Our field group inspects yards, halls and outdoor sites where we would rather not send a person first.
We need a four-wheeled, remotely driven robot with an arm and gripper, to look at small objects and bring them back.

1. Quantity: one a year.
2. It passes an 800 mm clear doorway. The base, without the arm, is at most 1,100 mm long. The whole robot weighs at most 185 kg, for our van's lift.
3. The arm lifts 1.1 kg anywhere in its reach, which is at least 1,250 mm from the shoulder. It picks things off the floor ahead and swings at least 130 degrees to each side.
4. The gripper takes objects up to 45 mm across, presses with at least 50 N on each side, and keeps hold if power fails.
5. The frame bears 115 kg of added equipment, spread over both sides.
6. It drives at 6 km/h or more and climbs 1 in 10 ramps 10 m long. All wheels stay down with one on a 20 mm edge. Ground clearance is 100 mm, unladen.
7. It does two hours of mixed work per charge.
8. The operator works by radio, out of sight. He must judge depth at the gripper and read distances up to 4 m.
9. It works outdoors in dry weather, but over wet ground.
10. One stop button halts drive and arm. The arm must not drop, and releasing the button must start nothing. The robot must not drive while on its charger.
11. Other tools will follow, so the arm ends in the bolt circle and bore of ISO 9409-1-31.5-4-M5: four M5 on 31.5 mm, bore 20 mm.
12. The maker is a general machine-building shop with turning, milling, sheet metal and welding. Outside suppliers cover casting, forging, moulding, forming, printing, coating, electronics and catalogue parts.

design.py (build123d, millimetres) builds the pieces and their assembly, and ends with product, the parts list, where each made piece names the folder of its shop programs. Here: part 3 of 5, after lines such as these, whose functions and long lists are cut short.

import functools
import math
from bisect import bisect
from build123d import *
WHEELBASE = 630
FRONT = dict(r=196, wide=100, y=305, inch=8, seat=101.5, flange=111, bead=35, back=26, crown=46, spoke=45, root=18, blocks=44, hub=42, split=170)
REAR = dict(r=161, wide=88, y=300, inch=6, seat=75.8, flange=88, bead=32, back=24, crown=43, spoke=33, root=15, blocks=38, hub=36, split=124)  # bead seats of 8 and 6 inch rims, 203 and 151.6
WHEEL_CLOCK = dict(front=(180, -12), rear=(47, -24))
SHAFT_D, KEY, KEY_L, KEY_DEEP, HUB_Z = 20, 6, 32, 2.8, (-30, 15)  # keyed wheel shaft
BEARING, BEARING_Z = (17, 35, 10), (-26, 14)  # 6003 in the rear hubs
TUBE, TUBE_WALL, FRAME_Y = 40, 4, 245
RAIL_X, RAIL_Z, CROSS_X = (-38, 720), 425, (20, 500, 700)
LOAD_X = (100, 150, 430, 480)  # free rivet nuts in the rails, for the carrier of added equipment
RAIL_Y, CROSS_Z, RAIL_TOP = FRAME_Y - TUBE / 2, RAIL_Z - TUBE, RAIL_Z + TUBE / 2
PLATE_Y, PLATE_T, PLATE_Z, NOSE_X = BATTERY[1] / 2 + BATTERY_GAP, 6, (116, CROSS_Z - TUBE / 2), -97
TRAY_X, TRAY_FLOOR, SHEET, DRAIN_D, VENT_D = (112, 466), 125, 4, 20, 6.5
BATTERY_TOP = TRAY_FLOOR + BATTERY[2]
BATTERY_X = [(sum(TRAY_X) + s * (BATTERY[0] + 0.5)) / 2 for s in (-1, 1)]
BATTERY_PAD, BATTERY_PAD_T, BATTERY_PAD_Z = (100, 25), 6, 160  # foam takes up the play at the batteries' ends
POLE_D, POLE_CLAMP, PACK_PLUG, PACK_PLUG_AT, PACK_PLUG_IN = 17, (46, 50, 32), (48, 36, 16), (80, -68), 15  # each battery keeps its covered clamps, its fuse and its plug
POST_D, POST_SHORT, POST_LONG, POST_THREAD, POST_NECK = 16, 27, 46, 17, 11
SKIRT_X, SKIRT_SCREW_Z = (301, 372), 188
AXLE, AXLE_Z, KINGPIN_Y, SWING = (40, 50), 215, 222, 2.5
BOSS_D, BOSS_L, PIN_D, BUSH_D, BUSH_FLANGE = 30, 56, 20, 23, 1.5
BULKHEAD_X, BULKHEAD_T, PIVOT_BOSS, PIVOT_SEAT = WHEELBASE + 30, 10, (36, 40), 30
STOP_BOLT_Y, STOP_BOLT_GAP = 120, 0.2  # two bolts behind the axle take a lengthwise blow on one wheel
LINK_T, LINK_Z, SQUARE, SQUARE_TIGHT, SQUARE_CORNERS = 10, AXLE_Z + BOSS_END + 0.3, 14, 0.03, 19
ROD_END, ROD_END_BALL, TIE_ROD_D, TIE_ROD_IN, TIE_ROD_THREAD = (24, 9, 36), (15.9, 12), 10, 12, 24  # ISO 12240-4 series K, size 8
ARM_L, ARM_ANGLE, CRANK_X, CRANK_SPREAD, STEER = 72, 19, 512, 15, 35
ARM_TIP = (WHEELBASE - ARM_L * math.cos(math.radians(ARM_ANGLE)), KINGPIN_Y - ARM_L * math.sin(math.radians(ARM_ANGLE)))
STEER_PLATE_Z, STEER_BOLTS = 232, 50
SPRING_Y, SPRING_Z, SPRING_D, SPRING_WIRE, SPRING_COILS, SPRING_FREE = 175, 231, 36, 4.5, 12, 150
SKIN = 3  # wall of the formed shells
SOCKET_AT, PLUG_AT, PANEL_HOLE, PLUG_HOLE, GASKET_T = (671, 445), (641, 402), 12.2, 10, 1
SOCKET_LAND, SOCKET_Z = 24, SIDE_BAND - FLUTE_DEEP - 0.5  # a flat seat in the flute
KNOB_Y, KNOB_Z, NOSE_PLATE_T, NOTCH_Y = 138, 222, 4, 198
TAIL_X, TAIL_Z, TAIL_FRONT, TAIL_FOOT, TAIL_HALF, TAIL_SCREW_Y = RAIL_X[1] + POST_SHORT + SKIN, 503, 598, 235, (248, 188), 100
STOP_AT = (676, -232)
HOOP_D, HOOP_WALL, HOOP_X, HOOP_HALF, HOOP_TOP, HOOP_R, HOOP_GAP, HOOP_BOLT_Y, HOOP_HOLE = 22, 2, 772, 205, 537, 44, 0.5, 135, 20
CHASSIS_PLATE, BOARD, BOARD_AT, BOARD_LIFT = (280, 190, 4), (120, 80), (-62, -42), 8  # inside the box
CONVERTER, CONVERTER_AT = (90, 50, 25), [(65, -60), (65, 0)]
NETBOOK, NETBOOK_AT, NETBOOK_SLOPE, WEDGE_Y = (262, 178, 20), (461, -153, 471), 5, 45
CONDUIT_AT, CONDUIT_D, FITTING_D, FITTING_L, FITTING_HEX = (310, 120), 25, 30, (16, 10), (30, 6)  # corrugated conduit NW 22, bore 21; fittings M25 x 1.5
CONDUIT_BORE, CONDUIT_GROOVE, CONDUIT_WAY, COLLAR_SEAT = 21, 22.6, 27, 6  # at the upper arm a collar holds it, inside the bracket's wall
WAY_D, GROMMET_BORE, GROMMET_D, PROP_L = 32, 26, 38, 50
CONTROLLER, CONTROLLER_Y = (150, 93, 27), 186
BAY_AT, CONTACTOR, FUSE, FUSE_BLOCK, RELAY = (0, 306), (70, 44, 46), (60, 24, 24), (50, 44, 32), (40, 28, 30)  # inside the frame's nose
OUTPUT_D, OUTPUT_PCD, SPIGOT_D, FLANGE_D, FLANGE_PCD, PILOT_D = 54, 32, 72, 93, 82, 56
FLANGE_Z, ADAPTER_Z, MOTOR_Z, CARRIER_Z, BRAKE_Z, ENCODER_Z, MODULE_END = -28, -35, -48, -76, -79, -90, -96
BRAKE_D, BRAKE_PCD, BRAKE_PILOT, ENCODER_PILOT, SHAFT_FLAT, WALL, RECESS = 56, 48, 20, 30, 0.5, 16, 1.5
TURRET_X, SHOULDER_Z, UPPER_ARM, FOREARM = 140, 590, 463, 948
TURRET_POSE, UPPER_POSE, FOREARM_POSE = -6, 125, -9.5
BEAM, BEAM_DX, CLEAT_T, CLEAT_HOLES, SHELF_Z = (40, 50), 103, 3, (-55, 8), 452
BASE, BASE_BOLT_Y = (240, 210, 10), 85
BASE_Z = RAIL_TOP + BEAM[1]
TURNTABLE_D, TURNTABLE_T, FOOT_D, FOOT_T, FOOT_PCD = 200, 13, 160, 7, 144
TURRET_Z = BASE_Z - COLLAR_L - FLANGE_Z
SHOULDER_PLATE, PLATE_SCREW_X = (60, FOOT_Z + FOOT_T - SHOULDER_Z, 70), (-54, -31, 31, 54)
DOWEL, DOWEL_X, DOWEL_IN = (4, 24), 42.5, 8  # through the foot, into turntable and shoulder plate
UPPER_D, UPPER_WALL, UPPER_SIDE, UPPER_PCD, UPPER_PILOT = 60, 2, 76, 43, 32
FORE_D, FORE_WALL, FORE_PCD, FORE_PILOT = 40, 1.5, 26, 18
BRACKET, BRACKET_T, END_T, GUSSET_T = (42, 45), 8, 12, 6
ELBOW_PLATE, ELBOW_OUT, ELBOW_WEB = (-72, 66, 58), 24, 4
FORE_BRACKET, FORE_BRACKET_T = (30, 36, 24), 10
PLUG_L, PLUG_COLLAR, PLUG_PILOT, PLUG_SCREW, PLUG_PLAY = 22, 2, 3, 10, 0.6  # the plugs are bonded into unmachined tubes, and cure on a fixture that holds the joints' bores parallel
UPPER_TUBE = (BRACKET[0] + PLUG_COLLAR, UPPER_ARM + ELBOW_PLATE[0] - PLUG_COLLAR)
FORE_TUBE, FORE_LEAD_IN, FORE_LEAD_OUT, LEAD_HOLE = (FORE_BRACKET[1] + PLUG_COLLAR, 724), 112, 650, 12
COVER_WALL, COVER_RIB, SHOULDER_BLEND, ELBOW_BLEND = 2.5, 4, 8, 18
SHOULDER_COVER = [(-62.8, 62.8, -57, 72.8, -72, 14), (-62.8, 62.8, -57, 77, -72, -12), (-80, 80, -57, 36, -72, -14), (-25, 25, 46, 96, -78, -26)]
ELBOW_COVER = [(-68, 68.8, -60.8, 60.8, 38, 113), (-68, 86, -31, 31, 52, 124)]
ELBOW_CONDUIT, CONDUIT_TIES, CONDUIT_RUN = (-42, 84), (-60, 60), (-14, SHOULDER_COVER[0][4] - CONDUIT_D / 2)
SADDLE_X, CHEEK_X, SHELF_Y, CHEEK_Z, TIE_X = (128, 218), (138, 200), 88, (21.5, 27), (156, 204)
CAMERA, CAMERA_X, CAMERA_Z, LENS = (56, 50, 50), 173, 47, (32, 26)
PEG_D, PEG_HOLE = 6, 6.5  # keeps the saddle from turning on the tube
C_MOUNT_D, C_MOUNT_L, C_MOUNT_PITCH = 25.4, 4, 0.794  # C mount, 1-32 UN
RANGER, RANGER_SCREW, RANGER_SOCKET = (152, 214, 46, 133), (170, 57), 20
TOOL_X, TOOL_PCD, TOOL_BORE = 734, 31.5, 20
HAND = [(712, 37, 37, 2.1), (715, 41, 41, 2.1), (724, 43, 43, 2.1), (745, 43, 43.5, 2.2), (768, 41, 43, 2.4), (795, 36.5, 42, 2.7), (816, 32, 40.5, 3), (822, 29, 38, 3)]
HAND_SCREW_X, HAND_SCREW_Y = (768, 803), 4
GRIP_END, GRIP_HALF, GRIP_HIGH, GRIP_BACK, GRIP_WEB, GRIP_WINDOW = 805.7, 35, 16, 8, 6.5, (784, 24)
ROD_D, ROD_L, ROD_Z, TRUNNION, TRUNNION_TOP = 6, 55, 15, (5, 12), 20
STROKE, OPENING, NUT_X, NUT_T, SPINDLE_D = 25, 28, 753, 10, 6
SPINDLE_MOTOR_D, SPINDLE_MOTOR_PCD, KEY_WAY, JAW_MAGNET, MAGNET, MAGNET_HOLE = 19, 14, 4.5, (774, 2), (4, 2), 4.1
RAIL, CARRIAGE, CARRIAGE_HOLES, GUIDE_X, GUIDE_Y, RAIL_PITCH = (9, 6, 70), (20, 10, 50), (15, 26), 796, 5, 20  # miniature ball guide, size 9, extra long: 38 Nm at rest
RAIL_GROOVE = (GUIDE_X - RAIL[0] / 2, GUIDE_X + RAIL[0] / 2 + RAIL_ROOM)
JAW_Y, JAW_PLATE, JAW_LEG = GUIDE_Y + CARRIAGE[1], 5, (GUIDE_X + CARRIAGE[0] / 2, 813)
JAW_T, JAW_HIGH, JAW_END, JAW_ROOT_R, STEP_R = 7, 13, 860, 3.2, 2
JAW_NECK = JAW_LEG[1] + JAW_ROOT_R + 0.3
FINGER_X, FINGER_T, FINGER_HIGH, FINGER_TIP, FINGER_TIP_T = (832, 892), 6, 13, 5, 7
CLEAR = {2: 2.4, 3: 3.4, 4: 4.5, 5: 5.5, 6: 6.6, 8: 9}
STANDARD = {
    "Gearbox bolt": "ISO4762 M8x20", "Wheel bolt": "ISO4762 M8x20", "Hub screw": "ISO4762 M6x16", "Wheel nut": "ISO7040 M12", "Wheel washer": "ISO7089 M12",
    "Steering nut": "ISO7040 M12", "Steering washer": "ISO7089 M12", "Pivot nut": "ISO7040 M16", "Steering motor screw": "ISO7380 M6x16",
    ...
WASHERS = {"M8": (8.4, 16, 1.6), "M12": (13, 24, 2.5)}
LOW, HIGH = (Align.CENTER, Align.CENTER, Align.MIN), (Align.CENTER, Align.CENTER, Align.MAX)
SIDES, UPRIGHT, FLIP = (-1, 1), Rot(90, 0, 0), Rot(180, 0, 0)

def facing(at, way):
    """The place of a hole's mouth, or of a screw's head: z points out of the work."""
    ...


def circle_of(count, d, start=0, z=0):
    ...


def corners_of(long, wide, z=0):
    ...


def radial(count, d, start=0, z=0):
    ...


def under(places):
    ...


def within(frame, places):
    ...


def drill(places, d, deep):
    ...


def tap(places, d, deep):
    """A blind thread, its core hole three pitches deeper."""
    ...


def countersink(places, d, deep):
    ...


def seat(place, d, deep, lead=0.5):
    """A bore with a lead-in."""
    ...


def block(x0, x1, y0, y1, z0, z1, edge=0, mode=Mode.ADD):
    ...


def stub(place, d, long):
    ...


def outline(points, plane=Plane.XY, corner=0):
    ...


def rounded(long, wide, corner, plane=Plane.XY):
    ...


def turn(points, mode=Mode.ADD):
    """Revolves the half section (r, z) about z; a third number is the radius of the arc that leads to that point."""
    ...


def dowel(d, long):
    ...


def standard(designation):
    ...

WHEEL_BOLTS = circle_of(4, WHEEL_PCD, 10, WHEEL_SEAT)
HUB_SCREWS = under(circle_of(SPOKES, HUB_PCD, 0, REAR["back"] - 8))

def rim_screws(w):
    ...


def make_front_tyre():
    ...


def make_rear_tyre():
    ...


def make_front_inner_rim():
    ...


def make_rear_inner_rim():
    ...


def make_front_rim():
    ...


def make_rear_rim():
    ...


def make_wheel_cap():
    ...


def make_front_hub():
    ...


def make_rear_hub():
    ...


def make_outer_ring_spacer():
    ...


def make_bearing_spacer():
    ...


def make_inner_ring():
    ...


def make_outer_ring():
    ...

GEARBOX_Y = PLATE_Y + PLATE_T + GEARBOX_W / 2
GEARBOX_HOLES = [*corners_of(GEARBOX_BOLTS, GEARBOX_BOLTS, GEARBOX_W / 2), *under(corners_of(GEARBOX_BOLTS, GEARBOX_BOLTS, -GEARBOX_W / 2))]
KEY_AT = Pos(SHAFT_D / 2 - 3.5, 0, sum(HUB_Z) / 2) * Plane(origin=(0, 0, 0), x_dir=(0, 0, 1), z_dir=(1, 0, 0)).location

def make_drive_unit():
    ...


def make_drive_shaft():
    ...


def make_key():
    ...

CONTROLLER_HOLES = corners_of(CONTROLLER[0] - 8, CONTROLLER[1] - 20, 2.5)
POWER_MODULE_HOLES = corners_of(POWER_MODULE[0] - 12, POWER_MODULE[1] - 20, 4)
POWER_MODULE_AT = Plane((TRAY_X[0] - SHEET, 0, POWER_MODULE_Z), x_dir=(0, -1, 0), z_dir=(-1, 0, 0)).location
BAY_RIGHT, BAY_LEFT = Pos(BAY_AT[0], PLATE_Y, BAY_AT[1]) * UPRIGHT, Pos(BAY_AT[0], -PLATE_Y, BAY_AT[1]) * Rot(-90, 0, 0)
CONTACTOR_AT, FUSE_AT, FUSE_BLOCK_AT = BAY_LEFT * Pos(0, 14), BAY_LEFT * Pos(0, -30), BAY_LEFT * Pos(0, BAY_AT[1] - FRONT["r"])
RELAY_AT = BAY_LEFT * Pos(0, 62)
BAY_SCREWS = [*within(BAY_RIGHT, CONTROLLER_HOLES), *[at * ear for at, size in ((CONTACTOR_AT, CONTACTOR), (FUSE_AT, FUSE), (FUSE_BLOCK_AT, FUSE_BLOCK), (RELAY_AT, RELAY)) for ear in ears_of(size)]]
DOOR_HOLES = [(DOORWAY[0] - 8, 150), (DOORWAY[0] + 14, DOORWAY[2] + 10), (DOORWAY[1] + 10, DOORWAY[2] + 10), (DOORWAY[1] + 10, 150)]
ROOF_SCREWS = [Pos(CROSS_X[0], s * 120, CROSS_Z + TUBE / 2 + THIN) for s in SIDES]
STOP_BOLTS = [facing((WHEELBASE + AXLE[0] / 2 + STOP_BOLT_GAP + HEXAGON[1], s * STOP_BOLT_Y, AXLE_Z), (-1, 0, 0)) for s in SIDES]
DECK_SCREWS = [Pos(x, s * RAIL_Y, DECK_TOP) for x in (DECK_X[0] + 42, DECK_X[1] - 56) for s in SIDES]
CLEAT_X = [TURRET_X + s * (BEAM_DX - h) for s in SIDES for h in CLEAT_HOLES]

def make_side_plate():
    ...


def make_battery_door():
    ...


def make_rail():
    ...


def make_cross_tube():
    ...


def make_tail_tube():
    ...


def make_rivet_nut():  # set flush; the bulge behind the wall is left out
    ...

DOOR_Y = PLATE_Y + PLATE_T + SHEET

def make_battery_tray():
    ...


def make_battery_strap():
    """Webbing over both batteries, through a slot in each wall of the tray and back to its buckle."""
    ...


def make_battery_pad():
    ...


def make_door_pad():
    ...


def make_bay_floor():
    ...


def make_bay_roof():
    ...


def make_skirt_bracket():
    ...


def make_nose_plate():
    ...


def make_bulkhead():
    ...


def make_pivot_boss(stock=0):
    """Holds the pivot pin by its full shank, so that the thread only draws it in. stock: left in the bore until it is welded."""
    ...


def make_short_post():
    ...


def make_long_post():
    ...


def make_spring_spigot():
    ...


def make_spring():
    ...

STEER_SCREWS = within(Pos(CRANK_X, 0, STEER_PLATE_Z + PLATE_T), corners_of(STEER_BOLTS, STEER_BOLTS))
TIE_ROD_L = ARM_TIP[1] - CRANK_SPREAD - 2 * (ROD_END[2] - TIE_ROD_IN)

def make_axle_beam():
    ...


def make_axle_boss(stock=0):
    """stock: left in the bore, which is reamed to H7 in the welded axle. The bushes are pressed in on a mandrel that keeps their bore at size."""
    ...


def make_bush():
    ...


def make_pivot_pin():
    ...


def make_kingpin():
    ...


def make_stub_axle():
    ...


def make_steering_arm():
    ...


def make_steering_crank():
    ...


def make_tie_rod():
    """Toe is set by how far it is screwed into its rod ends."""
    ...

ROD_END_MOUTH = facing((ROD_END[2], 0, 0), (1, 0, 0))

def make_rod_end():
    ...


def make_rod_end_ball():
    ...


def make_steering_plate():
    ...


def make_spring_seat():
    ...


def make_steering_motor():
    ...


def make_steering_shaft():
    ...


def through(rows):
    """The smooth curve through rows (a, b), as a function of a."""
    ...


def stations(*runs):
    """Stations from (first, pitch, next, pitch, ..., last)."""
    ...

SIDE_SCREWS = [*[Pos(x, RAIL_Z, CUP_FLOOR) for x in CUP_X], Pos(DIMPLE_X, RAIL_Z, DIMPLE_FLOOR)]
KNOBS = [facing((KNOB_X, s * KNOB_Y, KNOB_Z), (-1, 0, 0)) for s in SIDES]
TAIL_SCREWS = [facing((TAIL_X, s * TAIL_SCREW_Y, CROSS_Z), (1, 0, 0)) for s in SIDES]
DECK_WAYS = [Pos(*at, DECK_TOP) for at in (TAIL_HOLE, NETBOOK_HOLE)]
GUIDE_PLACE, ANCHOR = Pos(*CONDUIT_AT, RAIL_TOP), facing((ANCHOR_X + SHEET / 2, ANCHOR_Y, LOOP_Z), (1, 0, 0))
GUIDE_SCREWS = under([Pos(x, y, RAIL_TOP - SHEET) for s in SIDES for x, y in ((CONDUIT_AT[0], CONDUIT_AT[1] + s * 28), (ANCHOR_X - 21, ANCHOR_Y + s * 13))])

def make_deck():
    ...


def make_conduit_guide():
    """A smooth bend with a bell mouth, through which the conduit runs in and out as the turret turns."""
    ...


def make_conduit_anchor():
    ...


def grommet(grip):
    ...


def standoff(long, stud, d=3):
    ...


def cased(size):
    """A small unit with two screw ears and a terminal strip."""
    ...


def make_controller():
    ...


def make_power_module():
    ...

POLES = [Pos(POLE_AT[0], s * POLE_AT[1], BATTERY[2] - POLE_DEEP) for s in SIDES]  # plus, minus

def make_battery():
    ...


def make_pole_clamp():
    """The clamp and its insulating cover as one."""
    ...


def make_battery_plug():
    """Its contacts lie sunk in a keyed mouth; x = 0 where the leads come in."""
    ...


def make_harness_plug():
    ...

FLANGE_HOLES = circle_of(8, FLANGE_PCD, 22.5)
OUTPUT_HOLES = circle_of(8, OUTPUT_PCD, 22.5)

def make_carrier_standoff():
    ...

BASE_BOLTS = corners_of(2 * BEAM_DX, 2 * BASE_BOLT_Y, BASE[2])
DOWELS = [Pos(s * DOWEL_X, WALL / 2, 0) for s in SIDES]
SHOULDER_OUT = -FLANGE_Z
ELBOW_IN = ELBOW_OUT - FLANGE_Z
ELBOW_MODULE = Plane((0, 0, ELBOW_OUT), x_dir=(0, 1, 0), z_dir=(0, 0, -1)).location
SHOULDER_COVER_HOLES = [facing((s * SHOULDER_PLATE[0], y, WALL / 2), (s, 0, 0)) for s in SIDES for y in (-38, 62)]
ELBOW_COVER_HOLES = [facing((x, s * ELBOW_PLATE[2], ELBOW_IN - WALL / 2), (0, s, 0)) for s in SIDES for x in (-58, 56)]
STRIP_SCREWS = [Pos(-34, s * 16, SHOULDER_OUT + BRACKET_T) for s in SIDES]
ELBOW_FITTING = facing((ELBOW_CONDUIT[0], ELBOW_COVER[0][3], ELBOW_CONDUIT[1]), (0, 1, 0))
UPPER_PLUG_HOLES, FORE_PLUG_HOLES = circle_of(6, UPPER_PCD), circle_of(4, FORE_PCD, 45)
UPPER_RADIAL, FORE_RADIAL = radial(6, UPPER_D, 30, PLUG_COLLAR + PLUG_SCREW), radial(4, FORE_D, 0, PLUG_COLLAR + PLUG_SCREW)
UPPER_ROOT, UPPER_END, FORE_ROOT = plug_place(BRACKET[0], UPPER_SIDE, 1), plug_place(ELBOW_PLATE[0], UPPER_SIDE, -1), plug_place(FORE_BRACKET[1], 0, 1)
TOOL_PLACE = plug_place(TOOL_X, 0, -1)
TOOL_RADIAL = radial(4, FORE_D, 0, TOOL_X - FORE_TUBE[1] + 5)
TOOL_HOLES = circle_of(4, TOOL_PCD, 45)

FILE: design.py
def reducer_seat(module):
    inner = module * Pos(0, 0, FLANGE_Z) * FLIP
    seat(inner, SPIGOT_D, WALL)
    drill([module * Pos(0, 0, FLANGE_Z + WALL) * p for p in FLANGE_HOLES], CLEAR[5], WALL)


def end_plate(x0, x1, z0, middle, radius):
    """A round-topped wall from z0 to the tube's axis and beyond."""
    with BuildSketch(Plane.YZ.offset(x0), mode=Mode.PRIVATE) as wall:
        with BuildLine():
            Polyline((radius, middle), (radius, z0), (-radius, z0), (-radius, middle))
            ThreePointArc((-radius, middle), (0, middle + math.copysign(radius, middle - z0)), (radius, middle))
        make_face()
    return Solid.extrude(wall.sketch.face(), (x1 - x0, 0, 0))


def make_shoulder_plate():
    half, low, top = SHOULDER_PLATE
    with BuildPart() as piece:
        block(-half, half, low, top, 0, WALL)
        reducer_seat(Pos(0, 0, SHOULDER_OUT))
        drill([facing((p.position.X, low, WALL / 2), (0, -1, 0)) for p in DOWELS], DOWEL[0] + 0.03, DOWEL[1] - DOWEL_IN - FOOT_T + 2)
        tap([facing((x, low, WALL / 2), (0, -1, 0)) for x in PLATE_SCREW_X], 6, 15)
        tap(SHOULDER_COVER_HOLES, 4, 9)
    return piece.part


def make_upper_bracket():
    (half, wide), top, wall = BRACKET, SHOULDER_OUT + BRACKET_T, BRACKET[0] - END_T
    with BuildPart() as piece:
        block(-half, half, -wide, wide, SHOULDER_OUT - RECESS, top)
        add(end_plate(wall, half, top, UPPER_SIDE, wide))
        extrude(outline([(-half, top), (wall, top), (wall, UPPER_SIDE - 8), (wall - 7, UPPER_SIDE - 8)], Plane.XZ), amount=wide, both=True)  # gussets
        extrude(Pos(wall - 50, 0, top) * rounded(100, 2 * (wide - GUSSET_T), 10.5), amount=UPPER_SIDE, mode=Mode.SUBTRACT)
        seat(Pos(0, 0, SHOULDER_OUT - RECESS) * FLIP, OUTPUT_D, RECESS, 0.4)
        drill(within(Pos(0, 0, top), OUTPUT_HOLES), CLEAR[6], BRACKET_T)
        drill(STRIP_SCREWS, 4, BRACKET_T + RECESS)
        seat(UPPER_ROOT, UPPER_PILOT, PLUG_PILOT + COLLAR_SEAT)
        seat(UPPER_ROOT * Pos(0, 0, -END_T) * FLIP, CONDUIT_WAY, END_T, 1)
        drill(within(UPPER_ROOT, UPPER_PLUG_HOLES), CLEAR[5], END_T)
    return piece.part


def make_bracket_strip():
    with BuildPart() as piece:
        with BuildSketch():
            SlotCenterToCenter(32, 11, rotation=90)
        extrude(amount=1.5)
        drill([Pos(0, p.position.Y, 1.5) for p in STRIP_SCREWS], CLEAR[4], 1.5)
    return piece.part

def elbow_pockets():
    near, far, wide = ELBOW_PLATE
    with BuildSketch(Plane.XY.offset(ELBOW_IN), mode=Mode.PRIVATE) as pockets:
        with Locations(((near + END_T + 4 + far - 3) / 2, 0)):
            Rectangle(far - near - END_T - 7, 2 * wide - 6)
        Circle(FLANGE_D / 2 + 1, mode=Mode.SUBTRACT)
        Rectangle(40, 2 * wide, mode=Mode.SUBTRACT)  # ribs
        Rectangle(-near, 36, align=(Align.MAX, Align.CENTER), mode=Mode.SUBTRACT)
        with Locations(*[(p.position.X, p.position.Y) for p in ELBOW_COVER_HOLES]):
            Rectangle(16, 30, mode=Mode.SUBTRACT)
        offset(amount=-5.2)
        offset(amount=5.2)
    return pockets.sketch


def make_elbow_housing():
    near, far, wide = ELBOW_PLATE
    with BuildPart() as piece:
        block(near, far, -wide, wide, ELBOW_IN - WALL, ELBOW_IN)
        add(end_plate(near, near + END_T, ELBOW_IN, UPPER_SIDE, BRACKET[1]))
        extrude(elbow_pockets(), amount=ELBOW_WEB - WALL, mode=Mode.SUBTRACT)
        reducer_seat(ELBOW_MODULE)
        seat(UPPER_END, UPPER_PILOT, END_T)
        drill(within(UPPER_END, UPPER_PLUG_HOLES), CLEAR[5], END_T)
        tap(ELBOW_COVER_HOLES, 4, 9)
    return piece.part


def make_forearm_bracket():
    (radius, far, wide), top, low = FORE_BRACKET, ELBOW_OUT + RECESS, ELBOW_OUT - FORE_BRACKET_T
    with BuildPart() as piece:
        with BuildSketch(Plane.XY.offset(low)) as plate:
            Circle(radius)
            Rectangle(far, 2 * wide, align=(Align.MIN, Align.CENTER))
            fillet([v for v in plate.vertices() if 0 < v.X < far - 1 and abs(v.Y) > 1], 10.5)
        extrude(amount=top - low)
        add(end_plate(far - 10, far, low, 0, wide))
        seat(Pos(0, 0, top), OUTPUT_D, RECESS, 0.4)
        drill(within(Pos(0, 0, top), OUTPUT_HOLES), CLEAR[6], top - low)
        seat(FORE_ROOT, FORE_PILOT, 10)
        drill(within(FORE_ROOT, FORE_PLUG_HOLES), CLEAR[4], 10)
    return piece.part


def plug(d, wall, pilot, bore, holes, size, across):
    r, p, b = (d - PLUG_PLAY) / 2 - wall, pilot / 2 - 0.02, bore / 2
    with BuildPart() as piece:
        turn([(b + 0.4, -PLUG_PILOT), (p - 0.4, -PLUG_PILOT), (p, 0.4 - PLUG_PILOT), (p, 0), (d / 2, 0), (d / 2, PLUG_COLLAR), (r, PLUG_COLLAR), (r, PLUG_L - 1), (r - 1, PLUG_L), (b + 1, PLUG_L), (b, PLUG_L - 1), (b, 0.4 - PLUG_PILOT)])
        drill(under(holes), size, PLUG_L)
        drill(across, 4, d / 2 - b + 1)
    return piece.part


def make_upper_plug():  # at the shoulder the conduit runs on through it, and keeps the leads off its edges
    return plug(UPPER_D, UPPER_WALL, UPPER_PILOT, CONDUIT_D + 0.6, UPPER_PLUG_HOLES, 5, UPPER_RADIAL)


def make_fore_plug():
    return plug(FORE_D, FORE_WALL, FORE_PILOT, 14, FORE_PLUG_HOLES, 4, FORE_RADIAL)


def make_tool_flange():  # bolt circle and bore of ISO 9409-1-31.5-4-M5
    r, b, collar = (FORE_D - PLUG_PLAY) / 2 - FORE_WALL, TOOL_BORE / 2, TOOL_X - FORE_TUBE[1]
    long = collar + PLUG_L
    with BuildPart() as piece:
        turn([(b + 0.5, 0), (22.5, 0), (23, 0.5), (23, collar), (r, collar), (r, long - 1), (r - 1, long), (b + 0.5, long), (b, long - 0.5), (b, 0.5)])
        tap(under(TOOL_HOLES), 5, 7.3)
        drill(TOOL_RADIAL, 4, FORE_D / 2 - b + 1)
    return piece.part


def arm_tube(d, wall, run, holes):
    with BuildPart() as piece:
        with BuildSketch(Plane.YZ.offset(run[0])):
            Circle(d / 2)
            Circle(d / 2 - wall, mode=Mode.SUBTRACT)
        extrude(amount=run[1] - run[0])
        for places, size in holes:
            drill(places, size, wall + 2)
    return piece.part


UPPER_TUBE_SCREWS = [*within(UPPER_ROOT, UPPER_RADIAL), *within(Pos(UPPER_ARM, 0, 0) * UPPER_END, UPPER_RADIAL)]
FORE_TUBE_SCREWS = [*within(FORE_ROOT, FORE_RADIAL), *within(TOOL_PLACE, TOOL_RADIAL)]
PEG = facing((CAMERA_X, FORE_D / 2, 0), (0, 1, 0))


def make_upper_tube():
    return arm_tube(UPPER_D, UPPER_WALL, UPPER_TUBE, [(within(Pos(0, 0, -UPPER_SIDE), UPPER_TUBE_SCREWS), CLEAR[4])])


def make_forearm_tube():
    leads = [Pos(FORE_LEAD_IN, 0, 0) * Rot(-125, 0, 0) * Pos(0, 0, FORE_D / 2), facing((FORE_LEAD_OUT, -FORE_D / 2, 0), (0, -1, 0))]
    return arm_tube(FORE_D, FORE_WALL, FORE_TUBE, [(FORE_TUBE_SCREWS, CLEAR[4]), (leads, LEAD_HOLE), ([PEG], PEG_HOLE)])


def raised_rib(box, inset, blend, corners, mode):
    x0, x1, y0, y1, z0, z1 = box
    with BuildPart(mode=Mode.PRIVATE) as rib:
        block(x0 + inset, x1 - inset, y0 + inset, y1 - inset, z0 + inset, z1 - inset)
        fillet(corners(rib.edges()), blend - inset)
        fillet(rib.edges(), COVER_RIB - inset)
    add(rib.part, mode=mode)


def stepped_cover(boxes, blend, corners):
    """The last box is the raised rib, whose edges are rounder; corners picks those that take the large blend."""
    for inset, mode in ((0, Mode.ADD), (COVER_WALL, Mode.SUBTRACT)):
        for x0, x1, y0, y1, z0, z1 in boxes[:-1]:
            block(x0 + inset, x1 - inset, y0 + inset, y1 - inset, z0 + inset, z1 - inset, 0 if inset else 1.5, mode)
        raised_rib(boxes[-1], inset, blend, corners, mode)


def cover_screws(places):
    """Pads that close the play at each screw, and its hole."""
    for place in places:
        stub(place, 8, 1)
    drill([p * Pos(0, 0, 4) for p in places], CLEAR[4], 4)


def make_shoulder_cover():
    half, low, top = SHOULDER_PLATE
    with BuildPart() as piece:
        stepped_cover(SHOULDER_COVER, SHOULDER_BLEND, lambda edges: edges.filter_by(Axis.Z).group_by(Axis.Y)[-1])
        block(-half - 0.3, half + 0.3, low, top + 0.3, -0.3, WALL, mode=Mode.SUBTRACT)
        block(-1, 13, -60, -26, -74, -60, mode=Mode.SUBTRACT)  # the motor cable's way
        block(-12, 12, 72, 75, -79, -77, mode=Mode.SUBTRACT)  # groove in the rib
        for x in CONDUIT_TIES:
            for side in SIDES:  # slots for the conduit's ties
                block(x - 2.5, x + 2.5, CONDUIT_RUN[0] + side * 8, CONDUIT_RUN[0] + side * 12, -73, -69, mode=Mode.SUBTRACT)
        cover_screws(SHOULDER_COVER_HOLES)
    return piece.part


def make_elbow_cover():
    near, far, wide = ELBOW_PLATE
    with BuildPart() as piece:
        stepped_cover(ELBOW_COVER, ELBOW_BLEND, lambda edges: edges.filter_by(Axis.Y).group_by(Axis.X)[-1].sort_by(Axis.Z)[-1])
        block(near, far + 0.3, -wide - 0.3, wide + 0.3, ELBOW_IN - WALL, ELBOW_IN + 0.3, mode=Mode.SUBTRACT)
        add(end_plate(near, near + END_T + 0.3, ELBOW_IN, UPPER_SIDE, BRACKET[1] + 0.3), mode=Mode.SUBTRACT)
        drill([ELBOW_FITTING], CONDUIT_D + 0.5, COVER_WALL)
        cover_screws(ELBOW_COVER_HOLES)
    return piece.part


# ================================================================ camera head
CAMERA_HOLES = [facing((s * 15, -CAMERA[1] / 2, 0), (0, -1, 0)) for s in SIDES]
CAMERAS = [Pos(CAMERA_X, SHELF_Y + CAMERA[1] / 2, s * CAMERA_Z) for s in SIDES]
CAMERA_SCREWS = [c * p * Pos(0, 0, 6) for c in CAMERAS for p in CAMERA_HOLES]
RANGER_HOLES = [facing((*RANGER_SCREW, s * CHEEK_Z[0]), (0, 0, s)) for s in SIDES]
RANGER_PLUG = facing((RANGER[0] + 8, RANGER[3] + RANGER_SOCKET, 0), (0, 1, 0))


def tie_loop(grow, x, wide):
    """The room inside a cable tie, round the tube and over the saddle's bridge."""
    r = FORE_D / 2 + grow
    with BuildSketch(Plane.YZ.offset(x - wide / 2), mode=Mode.PRIVATE) as loop:
        with Locations((3, 0)):
            SlotCenterToCenter(6, 2 * r)
    return Solid.extrude(loop.sketch.face(), (wide, 0, 0))


def make_camera_bracket():
    inner, outer = CHEEK_Z
    with BuildPart() as piece:
        block(*SADDLE_X, 10, 38, -outer + 2, outer - 2, 2)
        with BuildSketch(Plane.YZ.offset(CHEEK_X[0])):
            with BuildLine():
                Polyline((SHELF_Y - 6, outer + 20), (SHELF_Y - 6, CAMERA_Z + 25), (SHELF_Y, CAMERA_Z + 25), (SHELF_Y, inner), (12, inner), (12, outer), (SHELF_Y - 26, outer))
                RadiusArc((SHELF_Y - 26, outer), (SHELF_Y - 6, outer + 20), -20)
            make_face()
            mirror(about=Plane.XZ)
        extrude(amount=CHEEK_X[1] - CHEEK_X[0])
        block(CHEEK_X[0] - 4, CHEEK_X[0] + 1, 30, SHELF_Y + 10, -inner + 1, inner - 1, 1)  # back wall
        drill([facing((SADDLE_X[1], 0, 0), (1, 0, 0))], FORE_D, SADDLE_X[1] - SADDLE_X[0])
        block(CHEEK_X[0] + 4, SADDLE_X[1] - 3, FORE_D / 2 + 10, 39, 4 - inner, inner - 4, mode=Mode.SUBTRACT)  # hollow under the rangefinder
        stub(PEG * Pos(0, 0, -4), PEG_D, 5)
        for x in TIE_X:
            add(tie_loop(1.8, x, 6) - tie_loop(0, x, 8), mode=Mode.SUBTRACT)
        drill(CAMERA_SCREWS, CLEAR[3], 6)
        drill([p * Pos(0, 0, 20) for p in CAMERA_SCREWS], 7, 20)
        drill([p * Pos(0, 0, outer - inner + 1) for p in RANGER_HOLES], CLEAR[3], outer - inner + 1)
    return piece.part


def make_cable_tie():
    with BuildPart() as piece:
        add(tie_loop(1.3, 0, 5))
        block(-4, 4, -FORE_D / 2 - 7, -FORE_D / 2, -4, 4, 1)
        add(tie_loop(0, 0, 10), mode=Mode.SUBTRACT)
    return piece.part


C_MOUNT = facing((CAMERA[0] / 2, 0, 0), (1, 0, 0))


def make_camera_sleeve():
    long, high, wide = CAMERA
    with BuildPart() as piece:
        extrude(rounded(high, wide, 3, Plane.YZ), amount=long / 2 - 6, both=True)
        extrude(rounded(high - 3, wide - 3, 1.5, Plane.YZ), amount=long / 2, both=True, mode=Mode.SUBTRACT)
        drill(CAMERA_HOLES, CLEAR[3], 2)
    return piece.part


def make_camera():
    long, high, wide = CAMERA
    with BuildPart() as piece:
        extrude(rounded(high, wide, 3, Plane.YZ), amount=long / 2, both=True)
        block(6 - long / 2, long / 2 - 6, -high, high, -wide, wide, mode=Mode.SUBTRACT)
        extrude(rounded(high - 3, wide - 3, 1.5, Plane.YZ), amount=long / 2, both=True)
        for y in (-7.5, 7.5):  # FireWire sockets, in and out
            block(-long / 2 - 14, -long / 2 + 1, y - 4.5, y + 4.5, -7, 7, 1)
        drill(CAMERA_HOLES, 3, 8)
        drill([C_MOUNT], C_MOUNT_D, C_MOUNT_L + 1)
    return piece.part


def make_camera_lens():
    with BuildPart() as piece:
        stub(FLIP, C_MOUNT_D, C_MOUNT_L)
        for z, d, run in ((0, LENS[0] - 4, 5), (4, LENS[0], 8), (11, LENS[0] - 2, 5), (15, LENS[0], LENS[1] - 15)):  # barrel, iris and focus rings
            stub(Pos(0, 0, z), d, run)
        for z in (8, LENS[1] - 5):  # their locking screws
            stub(radial(1, LENS[0] - 2, 90, z)[0], 3.5, 6)
        drill([Pos(0, 0, LENS[1])], LENS[0] - 8, 3)
    return piece.part


def make_rangefinder():
    x0, x1, y0, y1 = RANGER
    with BuildPart() as piece:
        block(x0, x1, y0, y1, -CHEEK_Z[0], CHEEK_Z[0], 3)
        block(x1 - 1, x1, y0 + 8, y1 - 8, -16, 16, mode=Mode.SUBTRACT)  # window
        stub(RANGER_PLUG * FLIP, 12, RANGER_SOCKET)  # M12 socket
        drill(RANGER_HOLES, 3, 7)
    return piece.part


def make_sensor_plug():
    with BuildPart() as piece:
        turn([(6, -8), (7.5, -8), (7.5, 4), (6.5, 5), (6.5, 18), (4, 34), (0, 34), (0, 0), (6, 0)])
    return piece.part


# ================================================================ gripper
GRIP_IN = TOOL_X + GRIP_BACK
SPINDLE_MOTOR_X, SPINDLE_END = GRIP_IN - 4, GRIP_WINDOW[0] - 0.5
SPINDLE_HOLES = circle_of(2, SPINDLE_MOTOR_PCD)
SPINDLE_SCREWS = [facing((GRIP_IN, 0, s * SPINDLE_MOTOR_PCD / 2), (1, 0, 0)) for s in SIDES]
RODS = [facing((TOOL_X, 0, s * ROD_Z), (-1, 0, 0)) for s in SIDES]
RAIL_HOLES = [facing((GUIDE_X, GUIDE_Y, k * RAIL_PITCH), (0, 1, 0)) for k in (-1, 0, 1)]
JAW_HOLES = [facing((GUIDE_X + p.position.X, JAW_Y, p.position.Y - STROKE / 2), (0, 1, 0)) for p in corners_of(*CARRIAGE_HOLES)]
TRUNNIONS = [facing((0, s * TRUNNION_TOP, 0), (0, -s, 0)) for s in SIDES]
HAND_HOLES = [facing((x, HAND_SCREW_Y, s * GRIP_HALF), (0, 0, s)) for x in HAND_SCREW_X for s in SIDES]
HAND_PAD = 41.5 - GRIP_HALF
FINGER_SCREWS = [Pos(x, s * 5.5, JAW_T + FINGER_T) for x in (FINGER_X[0] + 8, FINGER_X[0] + 21) for s in SIDES]
HALVES = (Location(), FLIP)
GRIP_SWITCH = facing((NUT_X, -GRIP_WEB, -STROKE - JAW_MAGNET[1] - 1), (0, -1, 0))
GRIP_MAGNET, GRIP_SWITCH_T, GRIP_SWITCH_SEAT = facing((JAW_MAGNET[0], JAW_Y, JAW_MAGNET[1]), (0, -1, 0)), 7, 5
BELLY_HOLE, CARRIAGE_REACH = (792, 0), (STROKE + CARRIAGE[2]) / 2 + 0.5


def make_gripper_body():
    """A frame: the nut runs in its window, and a rail lies in a groove on each face."""
    with BuildPart() as piece:
        block(TOOL_X, GRIP_END, -GRIP_WEB, GRIP_WEB, -GRIP_HALF, GRIP_HALF)
        block(TOOL_X, GRIP_IN, -GRIP_HIGH, GRIP_HIGH, -GRIP_HIGH - 3, GRIP_HIGH + 3)
        extrude(Pos((GRIP_IN + GRIP_WINDOW[0]) / 2, 0, 0) * rounded(GRIP_WINDOW[0] - GRIP_IN, 2 * GRIP_WINDOW[1], 3.5, Plane.XZ), amount=GRIP_WEB, both=True, mode=Mode.SUBTRACT)
        for side in SIDES:
            block(*RAIL_GROOVE, side * GUIDE_Y, side * GRIP_WEB, -GRIP_HALF, GRIP_HALF, mode=Mode.SUBTRACT)
        drill([TOOL_PLACE], SPINDLE_D + 1, GRIP_BACK)
        seat(TOOL_PLACE, SPINDLE_MOTOR_D, SPINDLE_MOTOR_X - TOOL_X, 0.4)
        drill(within(TOOL_PLACE, TOOL_HOLES), CLEAR[5], GRIP_BACK)
        drill(SPINDLE_SCREWS, CLEAR[2], GRIP_BACK)
        drill(within(Pos(GRIP_END - GRIP_IN, 0, 0), SPINDLE_SCREWS), KEY_WAY, GRIP_END - GRIP_WINDOW[0])  # for the key of the motor's screws
        drill(RODS, ROD_D + 0.03, ROD_L + 0.5)  # the tool flange shuts the rods in
        drill(RAIL_HOLES, 3, 2 * GUIDE_Y)
        tap([half * p for half in HALVES for p in HAND_HOLES], 3, 5)
        drill([GRIP_SWITCH], 3, 2 * GRIP_WEB)
    return piece.part


def make_guide_rod():
    with BuildPart() as piece:
        turn(dowel(ROD_D, ROD_L))
    return piece.part


def make_trunnion():
    with BuildPart() as piece:
        turn(dowel(*TRUNNION))
    return piece.part


def make_jaw_rail():
    wide, high, long = RAIL
    with BuildPart() as piece:
        block(GUIDE_X - wide / 2, GUIDE_X + wide / 2, GUIDE_Y, GUIDE_Y + high, -long / 2, long / 2)
        for side in SIDES:  # ball tracks
            block(GUIDE_X + side * (wide / 2 - 0.6), GUIDE_X + side * wide, GUIDE_Y + 3.5, GUIDE_Y + 5, -long / 2, long / 2, mode=Mode.SUBTRACT)
        tops = [p * Pos(0, 0, high) for p in RAIL_HOLES]
        drill(tops, CLEAR[3], high)
        drill(tops, 6, 3.5)
    return piece.part


def make_jaw_carriage():
    (wide, _, long), top = CARRIAGE, GUIDE_Y + RAIL[1]
    z0, z1 = -(STROKE + long) / 2, (long - STROKE) / 2
    with BuildPart() as piece:
        block(GUIDE_X - wide / 2, GUIDE_X + wide / 2, GUIDE_Y + 2, JAW_Y, z0 + 5, z1 - 5)
        block(GUIDE_X - wide / 2 + 0.3, GUIDE_X + wide / 2 - 0.3, GUIDE_Y + 2, JAW_Y - 0.5, z0, z1)  # ball returns and wipers
        block(GUIDE_X - RAIL[0] / 2 - 0.04, GUIDE_X + RAIL[0] / 2 + 0.04, GUIDE_Y, top + 0.04, z0, z1, mode=Mode.SUBTRACT)
        for side in SIDES:
            block(GUIDE_X + side * (RAIL[0] / 2 - 0.56), GUIDE_X + side * 6, GUIDE_Y + 3.54, GUIDE_Y + 4.96, z0, z1)
        drill(JAW_HOLES, 3, 3.5)
    return piece.part


def make_grip_switch():
    x, y, z = GRIP_SWITCH.position
    with BuildPart() as piece:
        block(x - 4, JAW_MAGNET[0] + 4, y - GRIP_SWITCH_T, y, z - 4, z + 4, 0.8)
        drill([GRIP_SWITCH * Pos(0, 0, GRIP_SWITCH_T)], CLEAR[3], GRIP_SWITCH_T)
        drill([GRIP_SWITCH * Pos(0, 0, GRIP_SWITCH_T)], 6.2, GRIP_SWITCH_T - GRIP_SWITCH_SEAT)
    return piece.part


def make_spindle_motor():
    r, bore = SPINDLE_MOTOR_D / 2, SPINDLE_D / 2 + 0.03
    with BuildPart() as piece:
        turn([(0, -72), (r, -72), (r, -31), (r - 0.5, -31), (r - 0.5, -30), (r - 0.02, -30), (r - 0.02, 0), (bore, 0), (bore, -14), (0, -14)])
        drill(SPINDLE_HOLES, 2, 5)
    return piece.part


def make_spindle():
    long = SPINDLE_END - SPINDLE_MOTOR_X
    with BuildPart() as piece:
        turn([(0, -14), (SPINDLE_D / 2, -14), (SPINDLE_D / 2, long - 0.6), (SPINDLE_D / 2 - 0.6, long), (0, long)])
    return piece.part


def make_trunnion_nut():
    """A cross: its arms run on the two rods, one by a bore and one by a fork, and its posts hold the trunnions."""
    half, arm, post = NUT_T / 2, ROD_Z + 5, JAW_Y - 0.3
    with BuildPart() as piece:
        with BuildSketch(Plane.YZ.offset(-half)) as cross:
            Rectangle(NUT_T + 1, 2 * arm)
            Rectangle(2 * post, NUT_T)
            fillet([v for v in cross.vertices() if abs(v.X) < post - 1 and abs(v.Y) < arm - 1], 2.2)
            with Locations((0, -arm)):
                SlotCenterToCenter(2 * (arm - ROD_Z + 0.5), ROD_D + 0.05, rotation=90, mode=Mode.SUBTRACT)
        extrude(amount=NUT_T)
        front = lambda z: facing((half, 0, z), (1, 0, 0))
        drill([front(0)], SPINDLE_D, NUT_T)
        drill([front(ROD_Z)], ROD_D + 0.03, NUT_T)
        drill([front(s * SPINDLE_MOTOR_PCD / 2) for s in SIDES], KEY_WAY, NUT_T)
        drill([p * Pos(0, 0, TRUNNION_TOP - post) * FLIP for p in TRUNNIONS], TRUNNION[0] - 0.02, TRUNNION[1] + post - TRUNNION_TOP + 1)
    return piece.part


def make_jaw():
    """Drawn shut: the plate on the carriage with its greased slot at 45 degrees, the leg in front of the carriage, a neck as high as the leg, and the shank."""
    inner, top = -STROKE - 5.5, JAW_Y + JAW_PLATE
    with BuildPart() as piece:
        plate = [(JAW_LEG[1], JAW_T), (NUT_X - 6, JAW_T), (NUT_X - 6, -3), (NUT_X + STROKE - 3.5, inner), (JAW_LEG[0], inner), (JAW_LEG[1], inner + 7)]
        extrude(outline(plate, Plane.XZ.offset(-top)), amount=top - 1, dir=(0, -1, 0))
        block(NUT_X - 7, JAW_LEG[0], 0, JAW_Y, inner, JAW_T, mode=Mode.SUBTRACT)
        with BuildSketch():  # neck and shank
            with BuildLine():
                Polyline((JAW_NECK, top), (JAW_LEG[1], top), (JAW_LEG[1], 1), (JAW_NECK - STEP_R, 1))
                RadiusArc((JAW_NECK - STEP_R, 1), (JAW_NECK, 1 - STEP_R), STEP_R)
                Polyline((JAW_NECK, 1 - STEP_R), (JAW_NECK, -JAW_HIGH), (JAW_END, -JAW_HIGH), (JAW_END, JAW_HIGH), (JAW_NECK + top - JAW_HIGH, JAW_HIGH))
                RadiusArc((JAW_NECK + top - JAW_HIGH, JAW_HIGH), (JAW_NECK, top), top - JAW_HIGH)
            make_face()
        extrude(amount=JAW_T, dir=(0, 0, 1))
        with BuildSketch(Plane.XZ.offset(-top)):  # the neck's root is rounded
            with Locations((JAW_LEG[1], 0)):
                Rectangle(JAW_ROOT_R, JAW_ROOT_R, align=(Align.MIN, Align.MAX))
            with Locations((JAW_LEG[1] + JAW_ROOT_R, -JAW_ROOT_R)):
                Circle(JAW_ROOT_R, mode=Mode.SUBTRACT)
        extrude(amount=top - 1)
        with BuildSketch(Plane.XZ.offset(-top)):
            with Locations((NUT_X + STROKE / 2, -STROKE / 2)):
                SlotCenterToCenter(STROKE * math.sqrt(2), TRUNNION[0] + 0.06, rotation=-45)
        extrude(amount=JAW_PLATE, mode=Mode.SUBTRACT)
        countersink([p * Pos(0, 0, JAW_PLATE) for p in JAW_HOLES], 3, JAW_PLATE)
        drill(within(Pos(0, 0, -FINGER_T), FINGER_SCREWS), 3, JAW_T)
        drill([GRIP_MAGNET], MAGNET_HOLE, MAGNET[1])
    return piece.part


def make_finger():
    root, knee = FINGER_X
    half = [(root, FINGER_HIGH), (knee, FINGER_HIGH), (knee + 26, FINGER_TIP + 2), (FOREARM, FINGER_TIP)]
    with BuildPart() as piece:
        extrude(outline([*half, *[(x, -y) for x, y in half[::-1]]], corner=1.5), amount=JAW_T + FINGER_T, dir=(0, 0, 1))
        extrude(Pos(JAW_END + STEP_R - 25, 0, JAW_T - 10) * rounded(50, 20, STEP_R, Plane.XZ), amount=FINGER_HIGH, both=True, mode=Mode.SUBTRACT)  # seat for the jaw
        extrude(outline([(knee, JAW_T + FINGER_T), (FOREARM, FINGER_TIP_T), (FOREARM, JAW_T + FINGER_T)], Plane.XZ), amount=FINGER_HIGH, both=True, mode=Mode.SUBTRACT)
        countersink(FINGER_SCREWS, 3, FINGER_T)
    return piece.part


def hand_form(inset):
    sections = []
    high, wide, full = (through([(row[0], row[k]) for row in HAND]) for k in (1, 2, 3))
    first, last = HAND[0][0] + inset, HAND[-1][0] - inset
    for x in stations(first, 3, first + 12, 9, last - 9, 3, last):
        turns = [k * math.pi / 14 for k in range(28)]
        reach = lambda a: (abs(math.cos(a) / (high(x) - inset)) ** full(x) + abs(math.sin(a) / (wide(x) - inset)) ** full(x)) ** (-1 / full(x))
        sections.append(Wire([Edge.make_spline([Vector(x, reach(a + math.pi) * -math.cos(a), reach(a + math.pi) * -math.sin(a)) for a in turns], periodic=True)]))
    return Solid.make_loft(sections)


@functools.cache
def make_gripper_cover():
    """The upper half."""
    with BuildPart() as piece:
        add(hand_form(0))
        add(hand_form(COVER_WALL), mode=Mode.SUBTRACT)
        for place in HAND_HOLES:
            with Locations(place):
                Box(10, 9, 5.2, align=LOW)
        block(GUIDE_X - CARRIAGE[0] / 2 - 0.5, JAW_LEG[0] + 0.5, GUIDE_Y + 1.5, JAW_Y, -CARRIAGE_REACH, CARRIAGE_REACH, mode=Mode.SUBTRACT)  # room for the carriage
        block(HAND[0][0] - 1, HAND[-1][0] + 1, -50, 0.1, -50, 50, mode=Mode.SUBTRACT)
        drill([facing((HAND[0][0] - 1, 0, 0), (-1, 0, 0))], FORE_D + 0.6, 5)
        block(JAW_LEG[1], HAND[-1][0] + 1, 0, JAW_HIGH + 2.5, -STROKE - JAW_T - 1, STROKE + JAW_T + 1, mode=Mode.SUBTRACT)
        drill([p * Pos(0, 0, 12) for p in HAND_HOLES], CLEAR[3], 12)
        drill([p * Pos(0, 0, HAND_PAD + 5) for p in HAND_HOLES], 6.2, 5)
    return piece.part


def make_gripper_belly():
    """The lower half, with the way in for the switch's lead."""
    with BuildPart() as piece:
        add(make_gripper_cover())
        drill([facing((BELLY_HOLE[0], 45, BELLY_HOLE[1]), (0, 1, 0))], 9, 20)
    return piece.part


# ================================================================ where things stand
def wheel_frame(w, x, side, clock):
    return Plane((x, side * w["y"], w["r"]), x_dir=(1, 0, 0), z_dir=(0, side, 0)).location * Rot(0, 0, clock)


FRONT_WHEELS = [wheel_frame(FRONT, 0, s, clock) for s, clock in zip(SIDES, WHEEL_CLOCK["front"])]
REAR_WHEELS = [wheel_frame(REAR, WHEELBASE, s, clock) for s, clock in zip(SIDES, WHEEL_CLOCK["rear"])]
TURRET = Pos(TURRET_X, 0, 0) * Rot(0, 0, TURRET_POSE)
SHOULDER = TURRET * Plane((0, 0, SHOULDER_Z), x_dir=(-1, 0, 0), z_dir=(0, 1, 0)).location
UPPER = SHOULDER * Rot(0, 0, UPPER_POSE)
ELBOW = UPPER * Pos(UPPER_ARM, 0, 0)
FORE = ELBOW * Rot(0, 0, FOREARM_POSE - UPPER_POSE)
MODULES = [Pos(TURRET_X, 0, TURRET_Z), SHOULDER * Pos(0, 0, SHOULDER_OUT), ELBOW * ELBOW_MODULE]
OUTPUTS = [TURRET * Pos(0, 0, TURRET_Z), UPPER * Pos(0, 0, SHOULDER_OUT), FORE * ELBOW_MODULE]
JAWS = [FORE * half * Pos(0, 0, OPENING / 2) for half in HALVES]
NUT = FORE * Pos(NUT_X + OPENING / 2, 0, 0)
SPINDLE = FORE * Pos(SPINDLE_MOTOR_X, 0, 0) * Rot(0, 90, 0)
KINGPINS = [Pos(WHEELBASE, s * KINGPIN_Y, 0) for s in SIDES]
BOSSES = [*[k * Pos(0, 0, AXLE_Z) for k in KINGPINS], Pos(WHEELBASE, 0, AXLE_Z) * Rot(0, 90, 0)]
LINK_PINS = [Pos(ARM_TIP[0], s * y, LINK_Z + LINK_T) for s in SIDES for y in (CRANK_SPREAD, ARM_TIP[1])]
STEER_STUDS = [p * Pos(0, 0, LINK_Z + LINK_T) for p in (*KINGPINS, Pos(CRANK_X, 0, 0))]
CONTROLLERS = [Pos(TURRET_X, s * CONTROLLER_Y, SHELF_Z + SHEET) for s in SIDES]
ROD_EYES = within(Pos(0, 0, ROD_END_BALL[1] / 2), LINK_PINS)
ROD_ENDS = [eye * Rot(0, 0, a) for eye, a in zip(ROD_EYES, (-90, 90, 90, -90))]
WHEELS = [*[(w, FRONT) for w in FRONT_WHEELS], *[(w, REAR) for w in REAR_WHEELS]]
BATTERIES = [Pos(x, 0, TRAY_FLOOR) * Rot(0, 0, a) for x, a in zip(BATTERY_X, (0, 180))]
PACK_PLUGS = [Pos(sum(TRAY_X) / 2 + s * PACK_PLUG_AT[0], PACK_PLUG_AT[1], BATTERY_TOP) * Rot(0, 0, 90 - 90 * s) for s in SIDES]
NETBOOK_PLACE = Pos(*NETBOOK_AT) * Rot(0, -NETBOOK_SLOPE, 0)
CONDUIT_ENDS = [ANCHOR, UPPER * UPPER_ROOT * Pos(0, 0, -PLUG_PILOT) * FLIP, ELBOW * ELBOW_FITTING]
CLEAT_NUTS = [facing((x, s * FRAME_Y, RAIL_Z), (0, s, 0)) for s in SIDES for x in CLEAT_X]
LOAD_NUTS = [facing((x, s * FRAME_Y, RAIL_Z), (0, s, 0)) for s in SIDES for x in LOAD_X]
HOOP_NUTS = [facing((RAIL_X[1], s * HOOP_BOLT_Y, CROSS_Z), (1, 0, 0)) for s in SIDES]
BASE_NUTS = within(Pos(TURRET_X, 0, BASE_Z - BASE[2]), BASE_BOLTS)
PANEL_PARTS = [Pos(*STOP_AT, TAIL_Z), UPRIGHT * Pos(*SOCKET_AT, SOCKET_Z + GASKET_T)]


def on_shell(places):
    """Places on the left shell, then the same on the right one."""
    return [facing((p.position.X, s * p.position.Z, p.position.Y), (0, s, 0)) for s in SIDES for p in places]


def on_cleats(y, thick):
    return [Pos(TURRET_X + a * BEAM_DX, s * (y + thick / 2), RAIL_Z) * Rot(0, 0, 90 + 90 * a) * UPRIGHT * Pos(0, 0, -thick / 2) for a in SIDES for s in SIDES]


def in_modules(places):
    return [module * place for module in MODULES for place in places]


SHELL_SCREWS, ON_WASHER = [*on_shell(SIDE_SCREWS), *TAIL_SCREWS], Pos(0, 0, WASHERS["M8"][2])

if __name__ == "__main__":
    part = {name: standard(designation) for name, designation in STANDARD.items()}
    carrier_standoff, board_standoff, converter = make_carrier_standoff(), standoff(BOARD_LIFT, 3.5), cased(CONVERTER)
    rivet_nut, cover_prop, deck_grommet = make_rivet_nut(), standoff(PROP_L, 2 * SHEET, 4), grommet(SHEET)

    assembly = Compound(children=[
        *[Pos(0, y, 0) * UPRIGHT * make_side_plate() for y in (-PLATE_Y, PLATE_Y + PLATE_T)],  # Side plate
        Location() * make_battery_tray(),  # Battery tray-1
        Location() * make_bay_floor(),  # Bay floor-1
        Location() * make_bay_roof(),  # Bay roof-1
        *[p * part["Roof screw"] for p in ROOF_SCREWS],  # Roof screw

        *[Pos(0, y, 0) * UPRIGHT * make_battery_door() for y in (SHEET - DOOR_Y, DOOR_Y)],  # Battery door
        *[Pos(BATTERY_X[0], s * PLATE_Y, BATTERY_PAD_Z) * Rot(90 * s, 0, 0) * make_battery_pad() for s in SIDES],  # Battery pad
        *[Pos(BATTERY_X[1], s * (PLATE_Y + PLATE_T), BATTERY_PAD_Z) * Rot(90 * s, 0, 0) * make_door_pad() for s in SIDES],  # Door pad
        *[facing((x, s * DOOR_Y, z), (0, s, 0)) * part["Door screw"] for s in SIDES for x, z in DOOR_HOLES],  # Door screw
        Plane((BULKHEAD_X, 0, 0), x_dir=(0, 1, 0), z_dir=(1, 0, 0)).location * make_bulkhead(),  # Bulkhead-1
        facing((BULKHEAD_X, 0, AXLE_Z), (1, 0, 0)) * make_pivot_boss(),  # Pivot boss-1
        *[p * part["Stop bolt"] for p in STOP_BOLTS],  # Stop bolt
        *[facing((BULKHEAD_X + BULKHEAD_T, s * STOP_BOLT_Y, AXLE_Z), (1, 0, 0)) * part["Stop nut"] for s in SIDES],  # Stop nut
        Plane((NOSE_X, 0, KNOB_Z), x_dir=(0, 1, 0), z_dir=(-1, 0, 0)).location * make_nose_plate(),  # Nose plate-1
        *[Pos(x, 0, CROSS_Z) * make_cross_tube() for x in CROSS_X[:2]],  # Cross tube
        Pos(CROSS_X[2], 0, CROSS_Z) * make_tail_tube(),  # Tail tube-1
        *[Pos(0, s * RAIL_Y, RAIL_Z) * make_rail() for s in SIDES],  # Rail
        *[Pos(sum(SKIRT_X) / 2, 0, 0) * Rot(0, 0, a) * make_skirt_bracket() for a in (180, 0)],  # Skirt bracket
        *[p * Pos(0, 0, -SKIN - POST_SHORT) * make_short_post() for p in [*on_shell(SIDE_SCREWS[:2]), *TAIL_SCREWS]],  # Short post
        *[p * Pos(0, 0, -SKIN - POST_LONG) * make_long_post() for p in [*on_shell(SIDE_SCREWS[2:]), *KNOBS]],  # Long post
        *[p * make_spring_spigot() for s in SIDES for p in (Pos(CROSS_X[2], s * SPRING_Y, PLATE_Z[1]) * FLIP, Pos(CROSS_X[2], s * SPRING_Y, SPRING_Z))],  # Spring spigot
        *[p * rivet_nut for p in (*CLEAT_NUTS, *HOOP_NUTS, *BASE_NUTS, *LOAD_NUTS)],  # Rivet nut

        *[Pos(0, s * GEARBOX_Y, FRONT["r"]) * UPRIGHT * make_drive_unit() for s in SIDES],  # Drive unit
        *[w * make_drive_shaft() for w in FRONT_WHEELS],  # Drive shaft
        *[facing((p.position.X, s * PLATE_Y, FRONT["r"] + p.position.Y), (0, -s, 0)) * part["Gearbox bolt"] for s in SIDES for p in GEARBOX_HOLES[:4]],  # Gearbox bolt
        *[w * KEY_AT * make_key() for w in FRONT_WHEELS],  # Key
        *[w * make_front_hub() for w in FRONT_WHEELS],  # Front hub
        *[w * make_front_rim() for w in FRONT_WHEELS],  # Front rim
        *[w * make_front_tyre() for w in FRONT_WHEELS],  # Front tyre
        *[w * make_front_inner_rim() for w in FRONT_WHEELS],  # Front inner rim
        *[w * p * part["Rim screw"] for w, size in WHEELS for p in rim_screws(size)],  # Rim screw
        *[w * p * part["Wheel bolt"] for w in FRONT_WHEELS for p in WHEEL_BOLTS],  # Wheel bolt
        *[w * Pos(0, 0, z) * part["Wheel washer"] for ws, z in ((FRONT_WHEELS, HUB_Z[1]), (REAR_WHEELS, BEARING_Z[1] + BEARING[2])) for w in ws],  # Wheel washer
        *[w * Pos(0, 0, z + 2.5) * part["Wheel nut"] for ws, z in ((FRONT_WHEELS, HUB_Z[1]), (REAR_WHEELS, BEARING_Z[1] + BEARING[2])) for w in ws],  # Wheel nut
        *[w * Pos(0, 0, size["crown"]) * make_wheel_cap() for w, size in WHEELS],  # Wheel cap

        Pos(WHEELBASE, 0, AXLE_Z) * make_axle_beam(),  # Axle beam-1
        *[b * make_axle_boss() for b in BOSSES],  # Axle boss
        *[b * half * Pos(0, 0, BOSS_L / 2) * make_bush() for b in BOSSES for half in HALVES],  # Bush
        Pos(0, 0, STEER_PLATE_Z) * make_steering_plate(),  # Steering plate-1
        *[Pos((WHEELBASE + AXLE[0] / 2 + RAIL_X[1] + 2) / 2, s * SPRING_Y, SPRING_Z - PLATE_T) * make_spring_seat() for s in SIDES],  # Spring seat
        *[Pos(CROSS_X[2], s * SPRING_Y, SPRING_Z) * make_spring() for s in SIDES],  # Spring
        BOSSES[2] * make_pivot_pin(),  # Pivot pin-1
        BOSSES[2] * Pos(0, 0, BULKHEAD_X + PIVOT_BOSS[1] - WHEELBASE) * part["Pivot nut"],  # Pivot nut-1
        *[k * make_kingpin() for k in KINGPINS],  # Kingpin
        *[w * make_stub_axle() for w in REAR_WHEELS],  # Stub axle
        *[k * p * make_steering_arm() for k, p in zip(KINGPINS, (Pos(0, 0, LINK_Z + LINK_T) * FLIP, Pos(0, 0, LINK_Z)))],  # Steering arm
        Pos(CRANK_X, 0, STEER_PLATE_Z) * make_steering_motor(),  # Steering motor-1
        Pos(CRANK_X, 0, 0) * make_steering_shaft(),  # Steering shaft-1
        *[p * part["Steering motor screw"] for p in STEER_SCREWS],  # Steering motor screw
        Pos(CRANK_X, 0, LINK_Z) * make_steering_crank(),  # Steering crank-1
        *[p * part["Steering washer"] for p in STEER_STUDS],  # Steering washer
        *[p * Pos(0, 0, 2.5) * part["Steering nut"] for p in STEER_STUDS],  # Steering nut
        *[p * make_rod_end() for p in ROD_ENDS],  # Rod end
        *[p * make_rod_end_ball() for p in ROD_EYES],  # Rod end ball
        *[p * ROD_END_MOUTH * part["Tie rod nut"] for p in ROD_ENDS],  # Tie rod nut
        *[p * ROD_END_MOUTH * Pos(0, 0, TIE_ROD_L / 2 - TIE_ROD_IN) * make_tie_rod() for p in ROD_ENDS[::2]],  # Tie rod
        *[p * Pos(0, 0, ROD_END_BALL[1]) * part["Link pin"] for p in LINK_PINS],  # Link pin
        *[w * make_rear_hub() for w in REAR_WHEELS],  # Rear hub
        *[w * Pos(0, 0, z) * make_inner_ring() for w in REAR_WHEELS for z in BEARING_Z],  # Inner ring
        *[w * Pos(0, 0, z) * make_outer_ring() for w in REAR_WHEELS for z in BEARING_Z],  # Outer ring
        *[w * make_bearing_spacer() for w in REAR_WHEELS],  # Bearing spacer
        *[w * make_outer_ring_spacer() for w in REAR_WHEELS],  # Outer ring spacer
        *[w * make_rear_rim() for w in REAR_WHEELS],  # Rear rim
        *[w * make_rear_tyre() for w in REAR_WHEELS],  # Rear tyre
        *[w * make_rear_inner_rim() for w in REAR_WHEELS],  # Rear inner rim
        *[w * p * part["Hub screw"] for w in REAR_WHEELS for p in HUB_SCREWS],  # Hub screw

        *[b * make_battery() for b in BATTERIES],  # Battery
        *[b * POLES[0] * make_pole_clamp() for b in BATTERIES],  # Plus clamp
        *[b * POLES[1] * make_pole_clamp() for b in BATTERIES],  # Minus clamp
        *[p * make_battery_plug() for p in PACK_PLUGS],  # Battery plug
        *[p * make_harness_plug() for p in PACK_PLUGS],  # Harness plug
        Location() * make_battery_strap(),  # Battery strap-1
        POWER_MODULE_AT * make_power_module(),  # Power module-1
        *[POWER_MODULE_AT * p * part["Power module screw"] for p in POWER_MODULE_HOLES],  # Power module screw
        CONTACTOR_AT * cased(CONTACTOR),  # Contactor-1
        FUSE_AT * cased(FUSE),  # Main fuse-1
        FUSE_BLOCK_AT * cased(FUSE_BLOCK),  # Fuse block-1
        RELAY_AT * cased(RELAY),  # Charge relay-1
        *[p * make_controller() for p in (BAY_RIGHT, *CONTROLLERS)],  # Joint controller
        *[p * part["Bay screw"] for p in BAY_SCREWS],  # Bay screw
        *[c * p * part["Controller screw"] for c in CONTROLLERS for p in CONTROLLER_HOLES],  # Controller screw

        Pos(0, 0, RAIL_TOP) * make_deck(),  # Deck-1
        *[p * part["Deck screw"] for p in DECK_SCREWS[:2]],  # Deck screw
        *[p * cover_prop for p in DECK_SCREWS[2:]],  # Cover standoff
        *[p * deck_grommet for p in DECK_WAYS],  # Deck grommet
        GUIDE_PLACE * make_conduit_guide(),  # Conduit guide-1
        Location() * make_conduit_anchor(),  # Conduit anchor-1
        *[p * part["Guide screw"] for p in GUIDE_SCREWS],  # Guide screw
